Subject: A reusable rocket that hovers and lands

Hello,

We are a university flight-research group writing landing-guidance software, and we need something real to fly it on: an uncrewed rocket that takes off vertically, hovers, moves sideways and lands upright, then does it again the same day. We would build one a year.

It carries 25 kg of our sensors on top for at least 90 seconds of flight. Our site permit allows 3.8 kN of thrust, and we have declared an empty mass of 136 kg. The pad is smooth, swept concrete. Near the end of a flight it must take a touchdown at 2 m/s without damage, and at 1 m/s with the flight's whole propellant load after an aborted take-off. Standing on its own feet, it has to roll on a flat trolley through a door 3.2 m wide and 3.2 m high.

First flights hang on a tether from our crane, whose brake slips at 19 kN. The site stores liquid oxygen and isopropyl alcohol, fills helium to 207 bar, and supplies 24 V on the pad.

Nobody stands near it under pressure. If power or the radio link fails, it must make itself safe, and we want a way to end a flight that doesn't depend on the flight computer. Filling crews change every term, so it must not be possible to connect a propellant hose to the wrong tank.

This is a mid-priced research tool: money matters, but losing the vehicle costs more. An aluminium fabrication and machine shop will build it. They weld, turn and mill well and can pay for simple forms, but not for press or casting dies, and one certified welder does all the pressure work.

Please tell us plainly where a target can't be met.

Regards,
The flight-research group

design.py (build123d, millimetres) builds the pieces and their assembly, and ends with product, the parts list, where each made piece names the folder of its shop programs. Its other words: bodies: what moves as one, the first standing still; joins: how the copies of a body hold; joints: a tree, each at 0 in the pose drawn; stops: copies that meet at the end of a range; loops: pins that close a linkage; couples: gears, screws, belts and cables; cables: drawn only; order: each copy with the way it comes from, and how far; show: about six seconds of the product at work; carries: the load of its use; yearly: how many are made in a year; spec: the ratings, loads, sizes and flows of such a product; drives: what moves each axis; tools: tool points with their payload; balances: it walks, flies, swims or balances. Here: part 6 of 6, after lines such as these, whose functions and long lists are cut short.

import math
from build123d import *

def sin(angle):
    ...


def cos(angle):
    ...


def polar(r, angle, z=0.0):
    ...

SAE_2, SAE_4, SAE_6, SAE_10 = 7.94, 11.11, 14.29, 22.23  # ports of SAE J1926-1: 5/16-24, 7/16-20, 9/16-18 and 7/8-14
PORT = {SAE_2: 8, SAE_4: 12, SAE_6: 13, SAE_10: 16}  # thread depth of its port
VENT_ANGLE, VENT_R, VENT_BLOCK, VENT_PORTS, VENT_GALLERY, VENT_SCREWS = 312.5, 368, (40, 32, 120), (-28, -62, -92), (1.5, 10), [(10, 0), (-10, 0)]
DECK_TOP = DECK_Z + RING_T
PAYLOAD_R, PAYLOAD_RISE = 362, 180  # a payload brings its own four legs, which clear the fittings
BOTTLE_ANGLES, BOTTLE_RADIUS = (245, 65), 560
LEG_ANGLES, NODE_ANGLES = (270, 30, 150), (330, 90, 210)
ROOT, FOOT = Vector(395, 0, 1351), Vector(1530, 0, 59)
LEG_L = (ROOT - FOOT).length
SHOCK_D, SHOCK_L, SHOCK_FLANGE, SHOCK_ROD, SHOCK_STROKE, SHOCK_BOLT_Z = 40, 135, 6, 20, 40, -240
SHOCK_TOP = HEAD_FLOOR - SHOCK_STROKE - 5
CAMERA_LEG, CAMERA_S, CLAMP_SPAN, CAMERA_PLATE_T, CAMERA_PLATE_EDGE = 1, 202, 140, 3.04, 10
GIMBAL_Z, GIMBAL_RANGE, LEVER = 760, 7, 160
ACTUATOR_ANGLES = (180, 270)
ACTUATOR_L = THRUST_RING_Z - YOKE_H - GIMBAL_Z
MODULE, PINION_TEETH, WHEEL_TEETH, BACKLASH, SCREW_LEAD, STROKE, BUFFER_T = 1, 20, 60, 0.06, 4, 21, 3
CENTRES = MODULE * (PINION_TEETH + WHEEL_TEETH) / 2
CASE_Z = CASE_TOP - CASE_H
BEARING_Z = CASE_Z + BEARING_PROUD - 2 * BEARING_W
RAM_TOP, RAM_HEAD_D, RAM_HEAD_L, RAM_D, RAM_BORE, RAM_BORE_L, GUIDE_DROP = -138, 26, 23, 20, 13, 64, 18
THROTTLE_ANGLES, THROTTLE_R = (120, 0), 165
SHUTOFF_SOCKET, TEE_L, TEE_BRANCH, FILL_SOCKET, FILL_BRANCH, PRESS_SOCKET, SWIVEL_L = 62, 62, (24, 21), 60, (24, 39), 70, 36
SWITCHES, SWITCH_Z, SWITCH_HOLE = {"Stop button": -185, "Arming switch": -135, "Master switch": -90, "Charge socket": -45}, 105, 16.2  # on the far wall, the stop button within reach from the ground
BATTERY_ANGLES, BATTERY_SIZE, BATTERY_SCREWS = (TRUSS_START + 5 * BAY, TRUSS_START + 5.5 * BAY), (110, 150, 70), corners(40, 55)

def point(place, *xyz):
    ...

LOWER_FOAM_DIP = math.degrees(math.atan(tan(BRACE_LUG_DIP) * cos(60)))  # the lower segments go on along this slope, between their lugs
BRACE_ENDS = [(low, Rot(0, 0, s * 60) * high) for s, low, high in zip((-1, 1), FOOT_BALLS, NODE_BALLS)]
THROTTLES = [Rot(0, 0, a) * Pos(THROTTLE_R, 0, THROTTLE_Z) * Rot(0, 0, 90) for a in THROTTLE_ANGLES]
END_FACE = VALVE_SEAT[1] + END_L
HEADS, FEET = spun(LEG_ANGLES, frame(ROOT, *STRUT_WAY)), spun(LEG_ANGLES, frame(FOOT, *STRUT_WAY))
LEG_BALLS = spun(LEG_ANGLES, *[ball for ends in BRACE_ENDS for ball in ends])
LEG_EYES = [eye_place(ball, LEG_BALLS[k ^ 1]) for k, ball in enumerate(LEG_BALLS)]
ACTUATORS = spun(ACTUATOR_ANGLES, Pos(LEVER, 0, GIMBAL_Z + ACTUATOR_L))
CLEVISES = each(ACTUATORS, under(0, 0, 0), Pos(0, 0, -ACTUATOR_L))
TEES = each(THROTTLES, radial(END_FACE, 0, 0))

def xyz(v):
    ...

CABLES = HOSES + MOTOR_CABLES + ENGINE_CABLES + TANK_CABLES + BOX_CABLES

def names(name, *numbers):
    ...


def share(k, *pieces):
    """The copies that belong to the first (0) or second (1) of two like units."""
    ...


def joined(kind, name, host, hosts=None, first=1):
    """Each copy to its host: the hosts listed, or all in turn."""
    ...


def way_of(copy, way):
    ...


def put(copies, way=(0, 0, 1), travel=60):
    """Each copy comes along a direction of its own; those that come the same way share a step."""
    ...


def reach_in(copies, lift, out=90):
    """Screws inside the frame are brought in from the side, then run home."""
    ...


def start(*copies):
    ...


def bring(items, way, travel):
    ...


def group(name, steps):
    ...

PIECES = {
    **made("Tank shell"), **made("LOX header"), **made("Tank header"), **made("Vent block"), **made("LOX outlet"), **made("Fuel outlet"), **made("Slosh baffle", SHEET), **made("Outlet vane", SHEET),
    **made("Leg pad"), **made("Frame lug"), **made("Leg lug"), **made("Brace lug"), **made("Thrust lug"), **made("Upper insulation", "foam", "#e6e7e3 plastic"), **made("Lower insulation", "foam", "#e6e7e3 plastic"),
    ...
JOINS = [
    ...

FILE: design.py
    *[[f"Clip tab-{k + 1}", f"{plate}-1", "weld"] for k, plate in enumerate(("Lower ring", "Thrust ring", "Upper ring", "Deck"))],
    *joined("weld", "Leg pad", "Tank shell", [1] * 6), *joined("weld", "Thrust lug", "Tank shell", [1] * 3), *joined("weld", "Leg lug", "Leg pad", [1, 2, 3]), *joined("weld", "Brace lug", "Leg pad", [4, 4, 5, 5, 6, 6]),
    *[join for ring in ("Lower ring", "Upper ring") for bar in ("Truss strut", "Box rail") for join in joined("weld", bar, ring)],
    *joined("weld", "Stirrup", "Lower ring"), *joined("weld", "Service stand", "Lower ring"), *joined("weld", "Bottle seat", "Stirrup"), *joined("weld", "Foot", "Main strut"), *joined("weld", "Brace plug", "Brace"),
    *joined("weld", "Thrust strut", "Thrust ring"), *joined("weld", "Thrust strut", "Thrust plate"),
    ["Nozzle liner-1", "Chamber liner-1", "solder"],
    *joined("glue", "Upper insulation", "Tank shell", [2] * 4), *joined("glue", "Lower insulation", "Tank shell", [1] * 3), *joined("glue", "Saddle pad", "Saddle"), *joined("glue", "Bottle sleeve", "Helium bottle", [1]),
    *joined("press", "Gimbal bush", "Gimbal ring"), *joined("press", "Root bush", "Leg lug"), *joined("press", "Stop pin", "Throttle body"), *joined("press", "Dowel", "Throttle body", [1, 1, 2, 2]), *joined("press", "Dowel", "Sensor bridge", [1, 1], 5),
    *joined("glue", "Magnet", "Guide screw"), *[[f"Buffer-{2 * k + n}", f"{host}-{k + 1}", "glue"] for k in (0, 1) for n, host in ((1, "Actuator barrel"), (2, "Ram bush"))],
    *joined("press", "Stand-off", "Avionics box"), *joined("press", "Clinch nut", "Avionics box", [1] * 4), *joined("press", "Clinch nut", "Radio box", [1] * 4, 5),
    *joined("snap", "Grommet", "Avionics box", [1] * 8), *joined("snap", "Grommet", "Radio box", [1], 9),
    *joined("clamp", "Camera clamp", "Main strut", [CAMERA_LEG + 1] * 2), *joined("crimp", "Rivet nut", "Box rail"),
    *joined("press", "Fire sleeve", "Fuel feed line"), *joined("clamp", "Feed line cushion", "Fuel feed line"), *joined("clamp", "Gas line cushion", "LOX pressurant line"),
    *[[f"{line}-{n}", fitting, "crimp"] for line, n, fittings in (
        ("LOX feed line", 1, ("Feed fitting-1", "Shut-off valve-1")), ("Fuel feed line", 1, ("Feed fitting-2", "Fill tee-1")), ("Fill tee", 1, ("Shut-off valve-2",)),
        ("Fuel riser", 1, ("Elbow-2", "Hose union-1")), ("Vent line", 1, names("Vent fitting", 1, 2)), ("Vent stack", 1, ("Vent fitting-3",)),
        ("LOX pressurant line", 1, ("Pressurising valve-1", "Regulator-1")), ("Fuel pressurant line", 1, ("Pressurising valve-2", "Regulator-2")),
        ("Jet line", 1, ("Gas fitting-1", "Regulator-1")), ("Jet line", 2, ("Gas fitting-2", "Regulator-2"))) for fitting in fittings],
]

GIMBAL_AXES, PROPELLANTS = ("pitch", "yaw"), ("LOX", "fuel")
FIRST_EYE, SECOND_CONES = len(LEG_EYES) + 1, len(LEG_EYES) + 2 * len(CLEVISES)
BODIES = {
    "frame": ["Tank shell-1"],
    "gimbal ring": ["Gimbal ring-1", *names("Gimbal bush")],
    "engine": [
        *[copy for name in ("Nozzle liner", "Chamber liner", "Throat filler", "Jacket", "Collar", "Injector", "LOX dome", "Tie screw", "Exit seal", "Bore seal", "Collar seal", "Face seal", "Dome seal", "Igniter", "Igniter seal", "Shoulder seal",
                            "Igniter screw", "Oxygen orifice", "Torch orifice", "Sensor snubber", "Spark plug", "Igniter valve", "Chamber sensor", "Thermocouple", "Elbow", "Fuel riser", "Hose union", "Lever plate") for copy in names(name)],
        *share(1, "Spacer", "Spacer screw", "Yoke", "Yoke screw", "Gimbal pin", "Pin screw"),
        *[copy for name in ("Clevis", "Clevis bolt", "Clevis nut") for copy in names(name, 2, 4)], *names("Clevis screw", 3, 4, 7, 8), *names("Rod end ball", FIRST_EYE + 1, FIRST_EYE + 3),
        *names("Cone spacer", *[FIRST_EYE + n for n in (2, 3, 6, 7)])],
}
GIMBAL = [0, 0, GIMBAL_Z]
JOINTS = [
    {"name": "pitch", "type": "hinge", "on": "frame", "moves": "gimbal ring", "at": GIMBAL, "axis": [0, 1, 0], "range": [-GIMBAL_RANGE, GIMBAL_RANGE]},
    {"name": "yaw", "type": "hinge", "on": "gimbal ring", "moves": "engine", "at": GIMBAL, "axis": [1, 0, 0], "range": [-GIMBAL_RANGE, GIMBAL_RANGE]},
]
LOOPS, COUPLES, DRIVES, STOPS = [], [], [], []
MOTOR_TORQUE, MOTOR_PEAK, MOTOR_RPM, GEARHEAD_RATIO = 0.177, 0.45, 6940, 81  # N m at 6 A and at the drives' limit of 15 A
THROTTLE_PEAK = 15  # N m: the throttles' drives are limited to about 9 A
GIMBAL_RATIO = WHEEL_TEETH / PINION_TEETH * 2 * math.pi * LEVER / SCREW_LEAD
for k, axis in enumerate(GIMBAL_AXES):
    top, eye = ACTUATORS[k], FIRST_EYE + 2 * k
    BODIES[f"{axis} actuator"] = [f"Rod end-{eye}", f"Jam nut-{eye}", *share(k, "Gear case", "Gear lid", "Gear lid screw", "Actuator barrel", "Barrel screw", "Servo motor", "Motor screw", "Bearing outer ring", "Ram bush", "Bush screw", "Wiper", "Stroke sensor", "Sensor screw",
                                                                                     "Bearing shim", "Buffer")]
    BODIES[f"{axis} ram"] = [f"Rod end-{eye + 1}", f"Jam nut-{eye + 1}", *share(k, "Ram", "Ball nut", "Guide screw", "Magnet")]
    BODIES[f"{axis} screw"] = share(k, "Ball screw", "Bearing inner ring", "Gear wheel", "Key", "Wheel nut")
    BODIES[f"{axis} rotor"] = share(k, "Servo rotor", "Pinion", "Set screw")
    JOINTS += [
        {"name": f"{axis} eye", "type": "ball", "on": "frame", "moves": f"{axis} actuator", "at": xyz(top.position), "axis": [0, 0, 1], "range": [-5, 5]},  # the eye could tilt 13 degrees; the linkage asks for 1
        {"name": f"{axis} stroke", "type": "slide", "on": f"{axis} actuator", "moves": f"{axis} ram", "at": xyz(point(top, 0, 0, RAM_TOP)), "axis": [0, 0, -1], "range": [-STROKE, STROKE]},
        {"name": f"{axis} screw", "type": "hinge", "on": f"{axis} actuator", "moves": f"{axis} screw", "at": xyz(point(top, 0, 0, BEARING_Z)), "axis": [0, 0, 1]},
        {"name": f"{axis} rotor", "type": "hinge", "on": f"{axis} actuator", "moves": f"{axis} rotor", "at": xyz(point(top, CENTRES, 0, CASE_Z)), "axis": [0, 0, 1]},
    ]
    STOPS += [{"joint": f"{axis} stroke", "at": -STROKE, "between": [f"Ball nut-{k + 1}", f"Buffer-{2 * k + 1}"]}, {"joint": f"{axis} stroke", "at": STROKE, "between": [f"Ram-{k + 1}", f"Buffer-{2 * k + 2}"]}]
    LOOPS.append({"between": [f"{axis} ram", "engine"], "at": xyz(point(top, 0, 0, -ACTUATOR_L)), "type": "ball"})
    COUPLES += [
        {"follows": f"{axis} screw", "drive": f"{axis} stroke", "ratio": 360 / SCREW_LEAD, "between": share(k, "Ball screw", "Ball nut"), "unit": True},
        {"follows": f"{axis} rotor", "drive": f"{axis} screw", "ratio": -WHEEL_TEETH / PINION_TEETH, "between": share(k, "Pinion", "Gear wheel")},
    ]
    # The motor turns the axis through gears, ball screw and lever; its torque is given at the axis
    DRIVES.append({"joint": axis, "by": share(k, "Servo motor", "Servo rotor"), "rated": round(0.85 * MOTOR_TORQUE * GIMBAL_RATIO), "peak": round(0.85 * MOTOR_PEAK * GIMBAL_RATIO), "speed": round(6 * MOTOR_RPM / GIMBAL_RATIO), "brake": False})

for k, propellant in enumerate(PROPELLANTS):
    name = f"{propellant} throttle"
    BODIES[name] = share(k, "Throttle stem", "Throttle ball", "Stem seal", "Thrust washer", "Gearmotor output")
    JOINTS.append({"name": name, "type": "hinge", "on": "frame", "moves": name, "at": xyz(THROTTLES[k].position), "axis": [0, 0, 1], "range": [0, 90]})
    STOPS += [{"joint": name, "at": angle, "between": share(k, "Throttle stem", "Stop pin")} for angle in (0, 90)]
    DRIVES.append({"joint": name, "by": share(k, "Gearmotor", "Gearmotor output"), "rated": round(0.72 * MOTOR_TORQUE * GEARHEAD_RATIO), "peak": THROTTLE_PEAK, "speed": round(6 * MOTOR_RPM / GEARHEAD_RATIO), "brake": False})


def root_angle(length):
    """The angle at a leg's root between its strut and the line of its nodes."""
    node = BRACE_ENDS[0][1].position
    base, brace = (math.hypot(end.X - node.X, end.Z - node.Z) for end in (ROOT, FOOT))
    return math.degrees(math.acos((base**2 + length**2 - brace**2) / (2 * base * length)))


LEG_SWING = root_angle(LEG_L - SHOCK_STROKE) - root_angle(LEG_L)
for k, angle in enumerate(LEG_ANGLES):
    n, shock = k + 1, [f"Shock rod-{k + 1}", f"Shock body-{k + 1}"]
    leg = f"leg {n}"
    BODIES[f"{leg} head"] = [f"{name}-{n}" for name in ("Strut head", "Shock rod", "Rod screw", "Root bolt", "Root nut")]
    BODIES[leg] = [f"{name}-{n}" for name in ("Main strut", "Shock body", "Socket bolt", "Socket nut", "Foot", "Skid", "Pad screw", "Foot bolt", "Foot nut")] + names("Guide key", 2 * n - 1, 2 * n) + names("Key screw", 2 * n - 1, 2 * n)
    BODIES[leg] += [copy for name in ("Camera clamp", "Clamp screw", "Camera plate", "Camera", "Video recorder", "Laser altimeter", "Camera screw", "Plate screw", "Plate nut") for copy in names(name) if k == CAMERA_LEG]
    JOINTS += [
        {"name": f"{leg} root", "type": "hinge", "on": "frame", "moves": f"{leg} head", "at": xyz(HEADS[k].position), "axis": xyz(polar(1, angle - 90)), "range": [0, round(LEG_SWING, 2)]},
        {"name": f"{leg} shock", "type": "slide", "on": f"{leg} head", "moves": leg, "at": xyz(point(HEADS[k], 0, 0, SHOCK_TOP)), "axis": way_of(shock[0], (0, 0, 1)), "range": [0, SHOCK_STROKE], "holds_by": shock},
    ]
    STOPS += [{"joint": f"{leg} shock", "at": travel, "between": shock} for travel in (0, SHOCK_STROKE)]
    for b in (2 * k + 1, 2 * k + 2):
        low, high = 2 * b - 1, 2 * b
        BODIES[f"brace {b}"] = [f"Brace-{b}", *[copy for name in ("Brace plug", "Rod end", "Jam nut") for copy in names(name, low, high)]]
        BODIES[leg] += [f"Rod end ball-{low}", *names("Cone spacer", low, SECOND_CONES + low)]
        JOINTS.append({"name": f"brace {b} eye", "type": "ball", "on": "frame", "moves": f"brace {b}", "at": xyz(LEG_BALLS[high - 1].position), "axis": way_of(f"Rod end-{high}", (0, 0, 1)), "range": [-7, 7]})
        LOOPS.append({"between": [f"brace {b}", leg], "at": xyz(LEG_BALLS[low - 1].position), "type": "ball"})

UPWARD, DOWNWARD, BACK = (0, 0, 1), (0, 0, -1), (0, 0, -1)


def tank_steps(k):
    """One tank, welded up from its two shells, with the fittings in its bosses."""
    tank, header, outlet = PROPELLANTS[k], ("LOX header", "Tank header")[k], ("LOX outlet", "Fuel outlet")[k]
    lugs = (put("Leg pad", BACK, 80) + put("Leg lug", (1, -0.2, 0), 80) + put("Brace lug", (1, 0, 0), 80) + put("Thrust lug", (0.2, -1, 0), 80), put("Deck lug", (0.5, 1, 0), 80))[k]
    pads = put(names("Lug pad", *(range(1, 5), range(5, 12))[k]), BACK, 80)
    foam = put("Root bush", travel=20) + put("Upper insulation", (1, 0, 0), 300) + put("Lower insulation", (cos(LOWER_FOAM_DIP), 0, -sin(LOWER_FOAM_DIP)), 300) if k == 0 else []
    fittings = put(share(k, "Feed fitting") + (["Gas fitting-4", "Port plug-1", "Vent fitting-1", "Cooling element-1"], ["Check valve-2", "Relief valve-2", "Burst disc-2", "Swivel-2"])[k], travel=30) + put(share(k, "Tank sensor"), travel=30)
    lines = bring("Vent line-1", way_of("Vent fitting-1", UPWARD), 30) if k == 0 else []
    return group(f"{tank} tank top", start(f"Tank shell-{2 * k + 2}") + put(header)) + group(f"{tank} tank", [
        *start(f"Tank shell-{2 * k + 1}"), *put(outlet), *put(share(k, "Outlet vane"), (0, 1, 0), 400), *put(share(k, "Slosh baffle"), travel=100), *bring(f"@{tank} tank top", UPWARD, 60),
        *pads, *put(share(k, "Frame lug"), (1, 0.4, 0), 80), *lugs, *foam, *fittings, *lines])


def clip_steps(*clips):
    """Each P-clip is opened, laid round its tube and screwed to its tab."""
    bands, cushions = (names(f"Feed line {part}") + names(f"Gas line {part}") for part in ("clip", "cushion"))
    return [{"put": [bands[n - 1], cushions[n - 1]], "in_place": "opened"} for n in clips] + put(names("Clip screw", *clips), travel=20)


def eye_steps(n):
    """A rod end with its jam nut, screwed into what it ends."""
    return group(f"rod end {n}", start(f"Rod end-{n}", f"Rod end ball-{n}") + put([f"Jam nut-{n}"], BACK, 30))


def leg_steps(k):
    n, steps = k + 1, []
    collar = put(["Camera clamp-2"], travel=300) + put(["Camera clamp-1"], travel=200) + put("Clamp screw") if k == CAMERA_LEG else []
    steps += group(f"main strut {n}", start(f"Main strut-{n}") + put([f"Foot-{n}"], BACK) + collar + put([f"Shock body-{n}", f"Shock rod-{n}"], travel=150) + put([f"Socket bolt-{n}"], travel=80) + put([f"Socket nut-{n}"])
                   + put([f"Strut head-{n}"], travel=110) + put([f"Rod screw-{n}"], travel=80) + put(names("Guide key", 2 * n - 1, 2 * n), travel=20) + put(names("Key screw", 2 * n - 1, 2 * n), travel=20)
                   + put([f"Skid-{n}"]) + put([f"Pad screw-{n}"]))
    for b in (2 * k + 1, 2 * k + 2):
        low, high = 2 * b - 1, 2 * b
        cones = put(names("Cone spacer", low, high, SECOND_CONES + low, SECOND_CONES + high), BACK, 20)
        steps += eye_steps(low) + eye_steps(high) + group(f"brace {b}", start(f"Brace-{b}") + put(names("Brace plug", low, high)) + [step for e in (low, high) for step in bring(f"@rod end {e}", way_of(f"Rod end-{e}", UPWARD), 30)] + cones)
        flush = LEG_BALLS[low - 1].z_axis.direction.cross(LEG_BALLS[high - 1].z_axis.direction)  # between the cheeks of the node
        steps += bring(f"@brace {b}", flush if flush.Z < 0 else -flush, 45) + put([f"Node bolt-{b}"], travel=50) + put([f"Node nut-{b}"], travel=30)
    steps += bring(f"@main strut {n}", way_of(f"Strut head-{n}", (1, 0, 0)), 120)  # both forks slide on together
    return steps + put([f"Root bolt-{n}"]) + put([f"Root nut-{n}"]) + put([f"Foot bolt-{n}"], travel=100) + put([f"Foot nut-{n}"], travel=30)


def actuator_steps(k):
    axis, eye = GIMBAL_AXES[k], FIRST_EYE + 2 * k
    bearings = [step for n in (2 * k + 1, 2 * k + 2) for step in bring([f"Bearing outer ring-{n}", f"Bearing inner ring-{n}"], UPWARD, 30)]
    return [
        *group(f"{axis} ram", start(*share(k, "Ball screw", "Ball nut")) + put(share(k, "Ram"), BACK)),
        *group(f"{axis} bush", start(*share(k, "Ram bush")) + put(share(k, "Wiper"), BACK, 10) + put([f"Buffer-{2 * k + 2}"], travel=10)), *eye_steps(eye), *eye_steps(eye + 1),
        *group(f"{axis} actuator", [
            *start(*share(k, "Actuator barrel")), *bearings, *put(share(k, "Bearing shim"), travel=10), *put([f"Buffer-{2 * k + 1}"], BACK, 110), *bring(f"@{axis} ram", DOWNWARD, 160),
            *put(share(k, "Guide screw"), travel=20), *put(share(k, "Magnet"), travel=20), *bring(f"@{axis} bush", DOWNWARD, 50), *put(share(k, "Bush screw"), travel=20),
            *put(share(k, "Key"), (1, 0, 0), 30), *put(share(k, "Gear case"), travel=40), *put(share(k, "Barrel screw"), travel=40), *bring(share(k, "Servo motor", "Servo rotor"), DOWNWARD, 40), *put(share(k, "Motor screw"), travel=40),
            *put(share(k, "Pinion"), travel=30), *put(share(k, "Set screw"), travel=30), *put(share(k, "Gear wheel"), travel=30), *put(share(k, "Wheel nut"), travel=20), *put(share(k, "Gear lid"), travel=20), *put(share(k, "Gear lid screw"), travel=30),
            *put(share(k, "Stroke sensor"), travel=20), *put(share(k, "Sensor screw"), travel=20), *bring(f"@rod end {eye}", UPWARD, 30), *bring(f"@rod end {eye + 1}", DOWNWARD, 30)]),
        *bring(f"@{axis} actuator", polar(1, ACTUATOR_ANGLES[k]), 100), *bring(names("Cone spacer", *[FIRST_EYE + 4 * k + n for n in range(4)]), polar(1, ACTUATOR_ANGLES[k]), 40),
        *put(share(k, "Clevis bolt"), travel=45), *put(share(k, "Clevis nut"), travel=20)]


def sealed(piece, seals, way, travel=30):
    """A piece with its O-rings rolled into their grooves, or its lip seal slid on."""
    return group(f"sealed {piece}", start(piece) + [step for seal in seals for step in put([seal], way, travel)])


def throttle_steps(k):
    name, n = f"{PROPELLANTS[k]} throttle", k + 1
    ends, filler = (2 * k + 1, 2 * k + 2), put("Fill tee", travel=30) + put("Fill valve", travel=30) if k else []
    return [
        *sealed(f"Throttle stem-{n}", [f"Guide ring-{2 * n}", f"Stem seal-{n}", f"Guide ring-{2 * n - 1}"], BACK), *[step for e in ends for step in sealed(f"Throttle end-{e}", [f"End seal-{e}"], BACK)],
        *group(f"{name} drive", start(*share(k, "Gearmotor", "Gearmotor output")) + put(share(k, "Bonnet"), BACK) + put(share(k, "Gearhead screw"))),
        *group(name, [
            *start(f"Throttle body-{n}"), *put([f"Stop pin-{n}", *names("Dowel", *ends)], travel=20), *bring(f"@sealed Throttle stem-{n}", UPWARD, 30), *put([f"Throttle ball-{n}"], (0, 1, 0)), *put(share(k, "Throttle seat", "Inlet seat"), travel=40),
            *put(share(k, "Seat spring"), travel=40), *put(share(k, "Thrust washer"), travel=40),
            *[step for e in ends for step in bring(f"@sealed Throttle end-{e}", way_of(f"Throttle end-{e}", UPWARD), 30)],
            *put(share(k, "Shut-off valve", "Hose tee"), travel=30), *put(share(k, "Purge valve"), travel=20), *filler, *bring(f"@{name} drive", UPWARD, 50), *put(share(k, "Bonnet screw"))])]


def bottle_steps(k):
    name, inward = f"bottle {k + 1}", polar(1, BOTTLE_ANGLES[k])
    steps = []
    for n in (2 * k + 1, 2 * k + 2):
        steps += group(f"saddle {n}", start(f"Saddle-{n}") + put([f"Saddle pad-{n}"], (1, 0, 0)))
    steps += bring(f"@saddle {2 * k + 1}", inward, 120) + put(names("Saddle screw", 2 * k + 1, 2 * k + 2), travel=30)
    steps += put(names("Spacer", 2 * k + 1, 2 * k + 2), BACK, 20) + bring(f"@saddle {2 * k + 2}", inward, 120) + put(names("Spacer screw", 2 * k + 1, 2 * k + 2), travel=110)
    sleeve = put("Bottle sleeve", travel=900) if k == 0 else []
    steps += group(name, start(f"Helium bottle-{k + 1}") + sleeve + put([f"Bottle strap-{2 * k + 1}"], BACK, 250) + put([f"Bottle strap-{2 * k + 2}"], travel=200) + put([f"Regulator-{k + 1}"], travel=30) + put(share(k, "Bottle sensor", "Line sensor") + [f"Relief valve-{k + 3}"], travel=20))
    return steps + bring(f"@{name}", inward, 250) + bring(share(k, "Strap shim"), UPWARD, 20) + put(share(k, "Seat screw", "Strap screw"), travel=30)


ENGINE_STEPS = [
    *group("liner", start("Chamber liner-1") + put("Nozzle liner", BACK, 30) + put("Throat filler", (0, 1, 0))),
    *sealed("Jacket-1", ["Exit seal-1"], BACK, 15), *sealed("Collar-1", ["Collar seal-1"], BACK), *sealed("Injector-1", ["Face seal-1"], BACK, 40),
    *group("engine", [
        *start("@sealed Jacket-1"), *bring("@liner", UPWARD, 220), *bring("@sealed Collar-1", UPWARD, 110), *put("Bore seal", travel=20), *bring("@sealed Injector-1", UPWARD, 50), *bring(["Dome seal-1", "Igniter seal-1"], UPWARD, 40), *put("LOX dome", travel=30), *put("Tie screw", travel=140),
        *put("Elbow", travel=30), *put("Shoulder seal", travel=20), *put("Igniter", travel=100), *put("Igniter screw", travel=50), *put(names("Oxygen orifice") + names("Torch orifice") + names("Sensor snubber"), travel=20),
        *put(names("Spark plug") + names("Igniter valve") + names("Chamber sensor") + names("Thermocouple"), travel=20), *put("Fuel riser", travel=40), *put("Hose union", travel=30),
        *put(share(1, "Spacer"), travel=20), *put("Lever plate", travel=20), *put(share(1, "Spacer screw"), travel=110), *put(["Yoke-2"], travel=20), *put(share(1, "Yoke screw"), travel=70),
        *put(names("Clevis", 2, 4), travel=20), *put(names("Clevis screw", 3, 4, 7, 8), travel=30)]),
    *group("gimbal ring", start("Gimbal ring-1") + put("Gimbal bush", travel=20)),
    *bring("@gimbal ring", DOWNWARD, 60), *put(share(0, "Gimbal pin"), travel=35), *put(share(0, "Pin screw"), travel=20),
    *bring("@engine", DOWNWARD, 100), *put(share(1, "Gimbal pin"), travel=35), *put(share(1, "Pin screw"), travel=20),
]
SHELF_LOADS = (["Telemetry radio-1"], names("Module screw", 3, 4)), (["Satellite receiver-1", "Whip aerial-1"], [*names("Module screw", 5, 6), "Whip nut-1"]), (["Panel aerial-1"], names("Panel screw"))
BOX_STEPS = [
    *group("avionics", [
        *start("Avionics box-1"), *put(share(0, "Clinch nut"), travel=15), *put("Stand-off", BACK, 20), *put(names("Grommet", *range(1, 9)), travel=20),
        *put(names("Drive board") + names("Controller board") + names("Power board"), travel=170), *put("Board screw", travel=160), *put([f"{name}-1" for name in SWITCHES], travel=40), *put("Switch nut", travel=35)]),
    *group("bridge", [*start("Sensor bridge-1"), *put(names("Dowel", 5, 6), travel=15), *put(names("Flight computer") + names("Inertial unit"), travel=20), *put("Unit screw", travel=25)]),
    *group("radios", [*start("Radio box-1"), *put(share(1, "Clinch nut"), travel=15), *put(["Grommet-9"], travel=20), *put("Termination receiver", travel=170), *put(names("Module screw", 1, 2), travel=20)]),
    *[step for k, (units, screws) in enumerate(SHELF_LOADS) for step in group(f"shelf {k + 1}", start(f"Radio shelf-{k + 1}") + put(units, travel=30) + put(screws, travel=20))],
    *[step for item in ("avionics", "radios", "shelf 1", "shelf 2", "shelf 3") for step in bring(f"@{item}", (-1, 0, 0), 60)],
    *put("Box screw", travel=170), *bring("@bridge", (-1, 0, 0), 170), *put("Bridge screw", travel=170), *put(names("Avionics lid") + names("Radio lid"), travel=170), *put("Lid screw", travel=20),
]
ORDER = [
    *tank_steps(0), *tank_steps(1),
    *group("truss", [*start("Lower ring-1"), *bring(names("Truss strut"), UPWARD, 30), *put("Upper ring", travel=30), *put("Box rail", (-1, 0, 0)), *put("Stirrup", BACK, 30), *put("Bottle seat", travel=30),
                     *put("Service stand", travel=30), *put(names("Clip tab", 1, 3), (0, -1, 0), 20), *put("Rivet nut", travel=20)]),
    *group("vents", [*start("Vent block-1"), *put(["Vent fitting-2", "Port plug-2", "Burst disc-1", "Relief valve-1", "Swivel-1"], travel=30), *put(["Vent valve-1"], travel=30)]),
    *start("@LOX tank"), *put("Slide pad", travel=20), *bring("@truss", UPWARD, 520), *reach_in(names("Slide bush"), 15), *reach_in(share(0, "Lug screw"), 30), *bring("@vents", polar(1, VENT_ANGLE), 100), *put("Vent block screw", travel=30),
    *bring("@fuel tank", UPWARD, 250), *reach_in(names("Lug washer"), 5), *reach_in(share(1, "Lug screw"), 30),
    *put("Cage post", travel=30), *reach_in(share(0, "Post screw"), 30), *put("Lower wrap", travel=520), *put("Upper wrap", travel=340), *put("Wrap screw", travel=15),
    *group("deck", [*start("Deck-1"), *put(["Clip tab-4"], (0, -1, 0), 20), *put(names("Aerial mast") + names("Deck junction") + names("Jet block"), travel=20), *put(names("Mast screw") + names("Deck junction screw") + names("Jet block screw"), travel=40),
                    *put(names("Satellite aerial") + names("Roll jet") + names("Gas fitting", 1, 2), travel=25)]),
    *bring("@deck", UPWARD, 220), *put(names("Lifting eye") + share(1, "Post screw"), travel=30), *put(["Vent valve-2", "Pressurising valve-2"], travel=30),
    *put(["Vent fitting-3"], travel=30), *bring("Vent stack-1", way_of("Vent fitting-3", UPWARD), 30),
    *[step for n in (1, 2) for step in bring(f"Jet line-{n}", way_of(f"Gas fitting-{n}", UPWARD), 20)],
    *[step for k in (0, 1) for step in group(f"battery {k + 1}", start(f"Battery hanger-{k + 1}") + put([f"Battery-{k + 1}"], travel=20) + put(share(k, "Battery screw"), travel=20)) + bring(f"@battery {k + 1}", polar(1, BATTERY_ANGLES[k]), 160)],
    *reach_in(names("Hanger screw"), 15),
    *group("service panel", [*start("Service block-1"), *put(["Hand valve-1", "Check valve-1", "Port plug-3"], travel=30), *put(["Gauge-1", "Gas fitting-3", "Pressurising valve-1"], travel=30)]),
    *bring("@service panel", (0, -1, 0), 80), *put("Service screw", travel=40), {"put": ["LOX pressurant line-1"], "path": [[0, 0, 20], [0, -200, 0]]},
    *group("fuel line", [*start("Fuel feed line-1"), {"put": ["Fire sleeve-1"], "along": "Fuel feed line-1"}]),
    *bring("@fuel line", (1, 0, 0), 420), *bring("Fuel pressurant line-1", (0, 1, 0), 30), *clip_steps(1, 3, 4),
    *leg_steps(0), *leg_steps(1), *leg_steps(2),
    *group("camera", [*start("Camera plate-1"), *put(names("Camera") + names("Laser altimeter"), travel=20), *put("Camera screw", travel=20)]),
    *bring("@camera", way_of("Camera plate-1", UPWARD), 40), *put("Video recorder", travel=40), *put("Plate screw", travel=60), *put("Plate nut", travel=20),
    *group("thrust mount", [*start("Thrust plate-1"), *bring(names("Thrust strut"), UPWARD, 30), *put("Thrust ring", travel=30), *put(["Clip tab-2"], (0, -1, 0), 20), *put(names("Clevis", 1, 3), travel=20), *put(names("Clevis screw", 1, 2, 5, 6), travel=30),
                            *put(["Yoke-1"], travel=20), *put(share(0, "Yoke screw"), travel=70), *put("Ignition box", travel=40), *put(names("Shelf screw", 5, 6), travel=25)]),
    *bring("@thrust mount", DOWNWARD, 300), *put("Thrust screw", travel=30), *clip_steps(2), *put("LOX fill valve", travel=30), *throttle_steps(0), *throttle_steps(1),
    *bring("@LOX throttle", polar(1, THROTTLE_ANGLES[0]), 120), {"put": ["@fuel throttle"], "path": [[0, 70, 0], [150, 0, 0]]}, *put(names("Shelf screw", 1, 2, 3, 4), travel=25), *bring("LOX feed line-1", way_of("Feed fitting-1", UPWARD), 100),
    *ENGINE_STEPS, *actuator_steps(0), *actuator_steps(1), *BOX_STEPS, *bottle_steps(0), *bottle_steps(1),
]

# With the payload and 165 kg of propellant it lifts off at 1.1 times its weight, and hovers for over 100 seconds.
PAYLOAD_KG, EMPTY_KG, THRUST, TANK_BAR = 25, 136, 4000, 24
SHOCKS = [f"leg {k + 1} shock" for k in range(len(LEG_ANGLES))]
MEDIA = ("liquid oxygen", "isopropyl alcohol")
FLOWS = [{"of": MEDIA[k], "bar": TANK_BAR, "in": xyz(point(THROTTLES[k], PORT[SAE_10] + 6 - END_FACE, 0, 0)), "out": xyz(point(TEES[k], 0, 0, TEE_L - 2)),
          "open": {f"{propellant} throttle": 90}, "shut": {f"{propellant} throttle": 0}, "bore": 12} for k, propellant in enumerate(PROPELLANTS)]

product = {
    "name": "Vertical-takeoff rocket lander",
    "yearly": 1,
    "pieces": PIECES,
    "bodies": BODIES,
    "joins": JOINS,
    "joints": JOINTS,
    "stops": STOPS,
    "loops": LOOPS,
    "couples": COUPLES,
    "drives": DRIVES,
    "tools": [{"on": "Deck-1", "at": [0, 0, DECK_TOP + PAYLOAD_RISE], "payload_kg": PAYLOAD_KG}],
    "balances": True,
    "cables": CABLES,
    "order": ORDER,
    "show": [
        {"move": {"LOX throttle": 90, "fuel throttle": 90}, "seconds": 0.8},
        {"move": {"pitch": GIMBAL_RANGE}, "seconds": 0.7},
        {"move": {"pitch": 0, "yaw": GIMBAL_RANGE}, "seconds": 0.8},
        {"move": {"pitch": -GIMBAL_RANGE, "yaw": 0, "LOX throttle": 45, "fuel throttle": 45}, "seconds": 0.8},
        {"move": {"pitch": 0, "yaw": -GIMBAL_RANGE}, "seconds": 0.8},
        {"move": {"pitch": GIMBAL_RANGE, "yaw": 0, "LOX throttle": 70, "fuel throttle": 70}, "seconds": 0.8},
        {"move": {"pitch": 0}, "seconds": 0.6},
        {"move": {"LOX throttle": 0, "fuel throttle": 0, **dict.fromkeys(SHOCKS, SHOCK_STROKE / 2)}, "seconds": 0.4},
        {"move": dict.fromkeys(SHOCKS, 0), "seconds": 0.5},
    ],
    "carries": [{"on": ["Deck-1"], "newtons": round(9.81 * PAYLOAD_KG)}],
    "spec": {"grams": 1000 * EMPTY_KG, "size": [None, None, 2800], "volts": 24, "flows": FLOWS,
             "loads": [{"on": "Injector-1", "newtons": THRUST, "way": [0, 0, 1]}, {"in": "Tank shell-1", "bar": TANK_BAR}]},
}
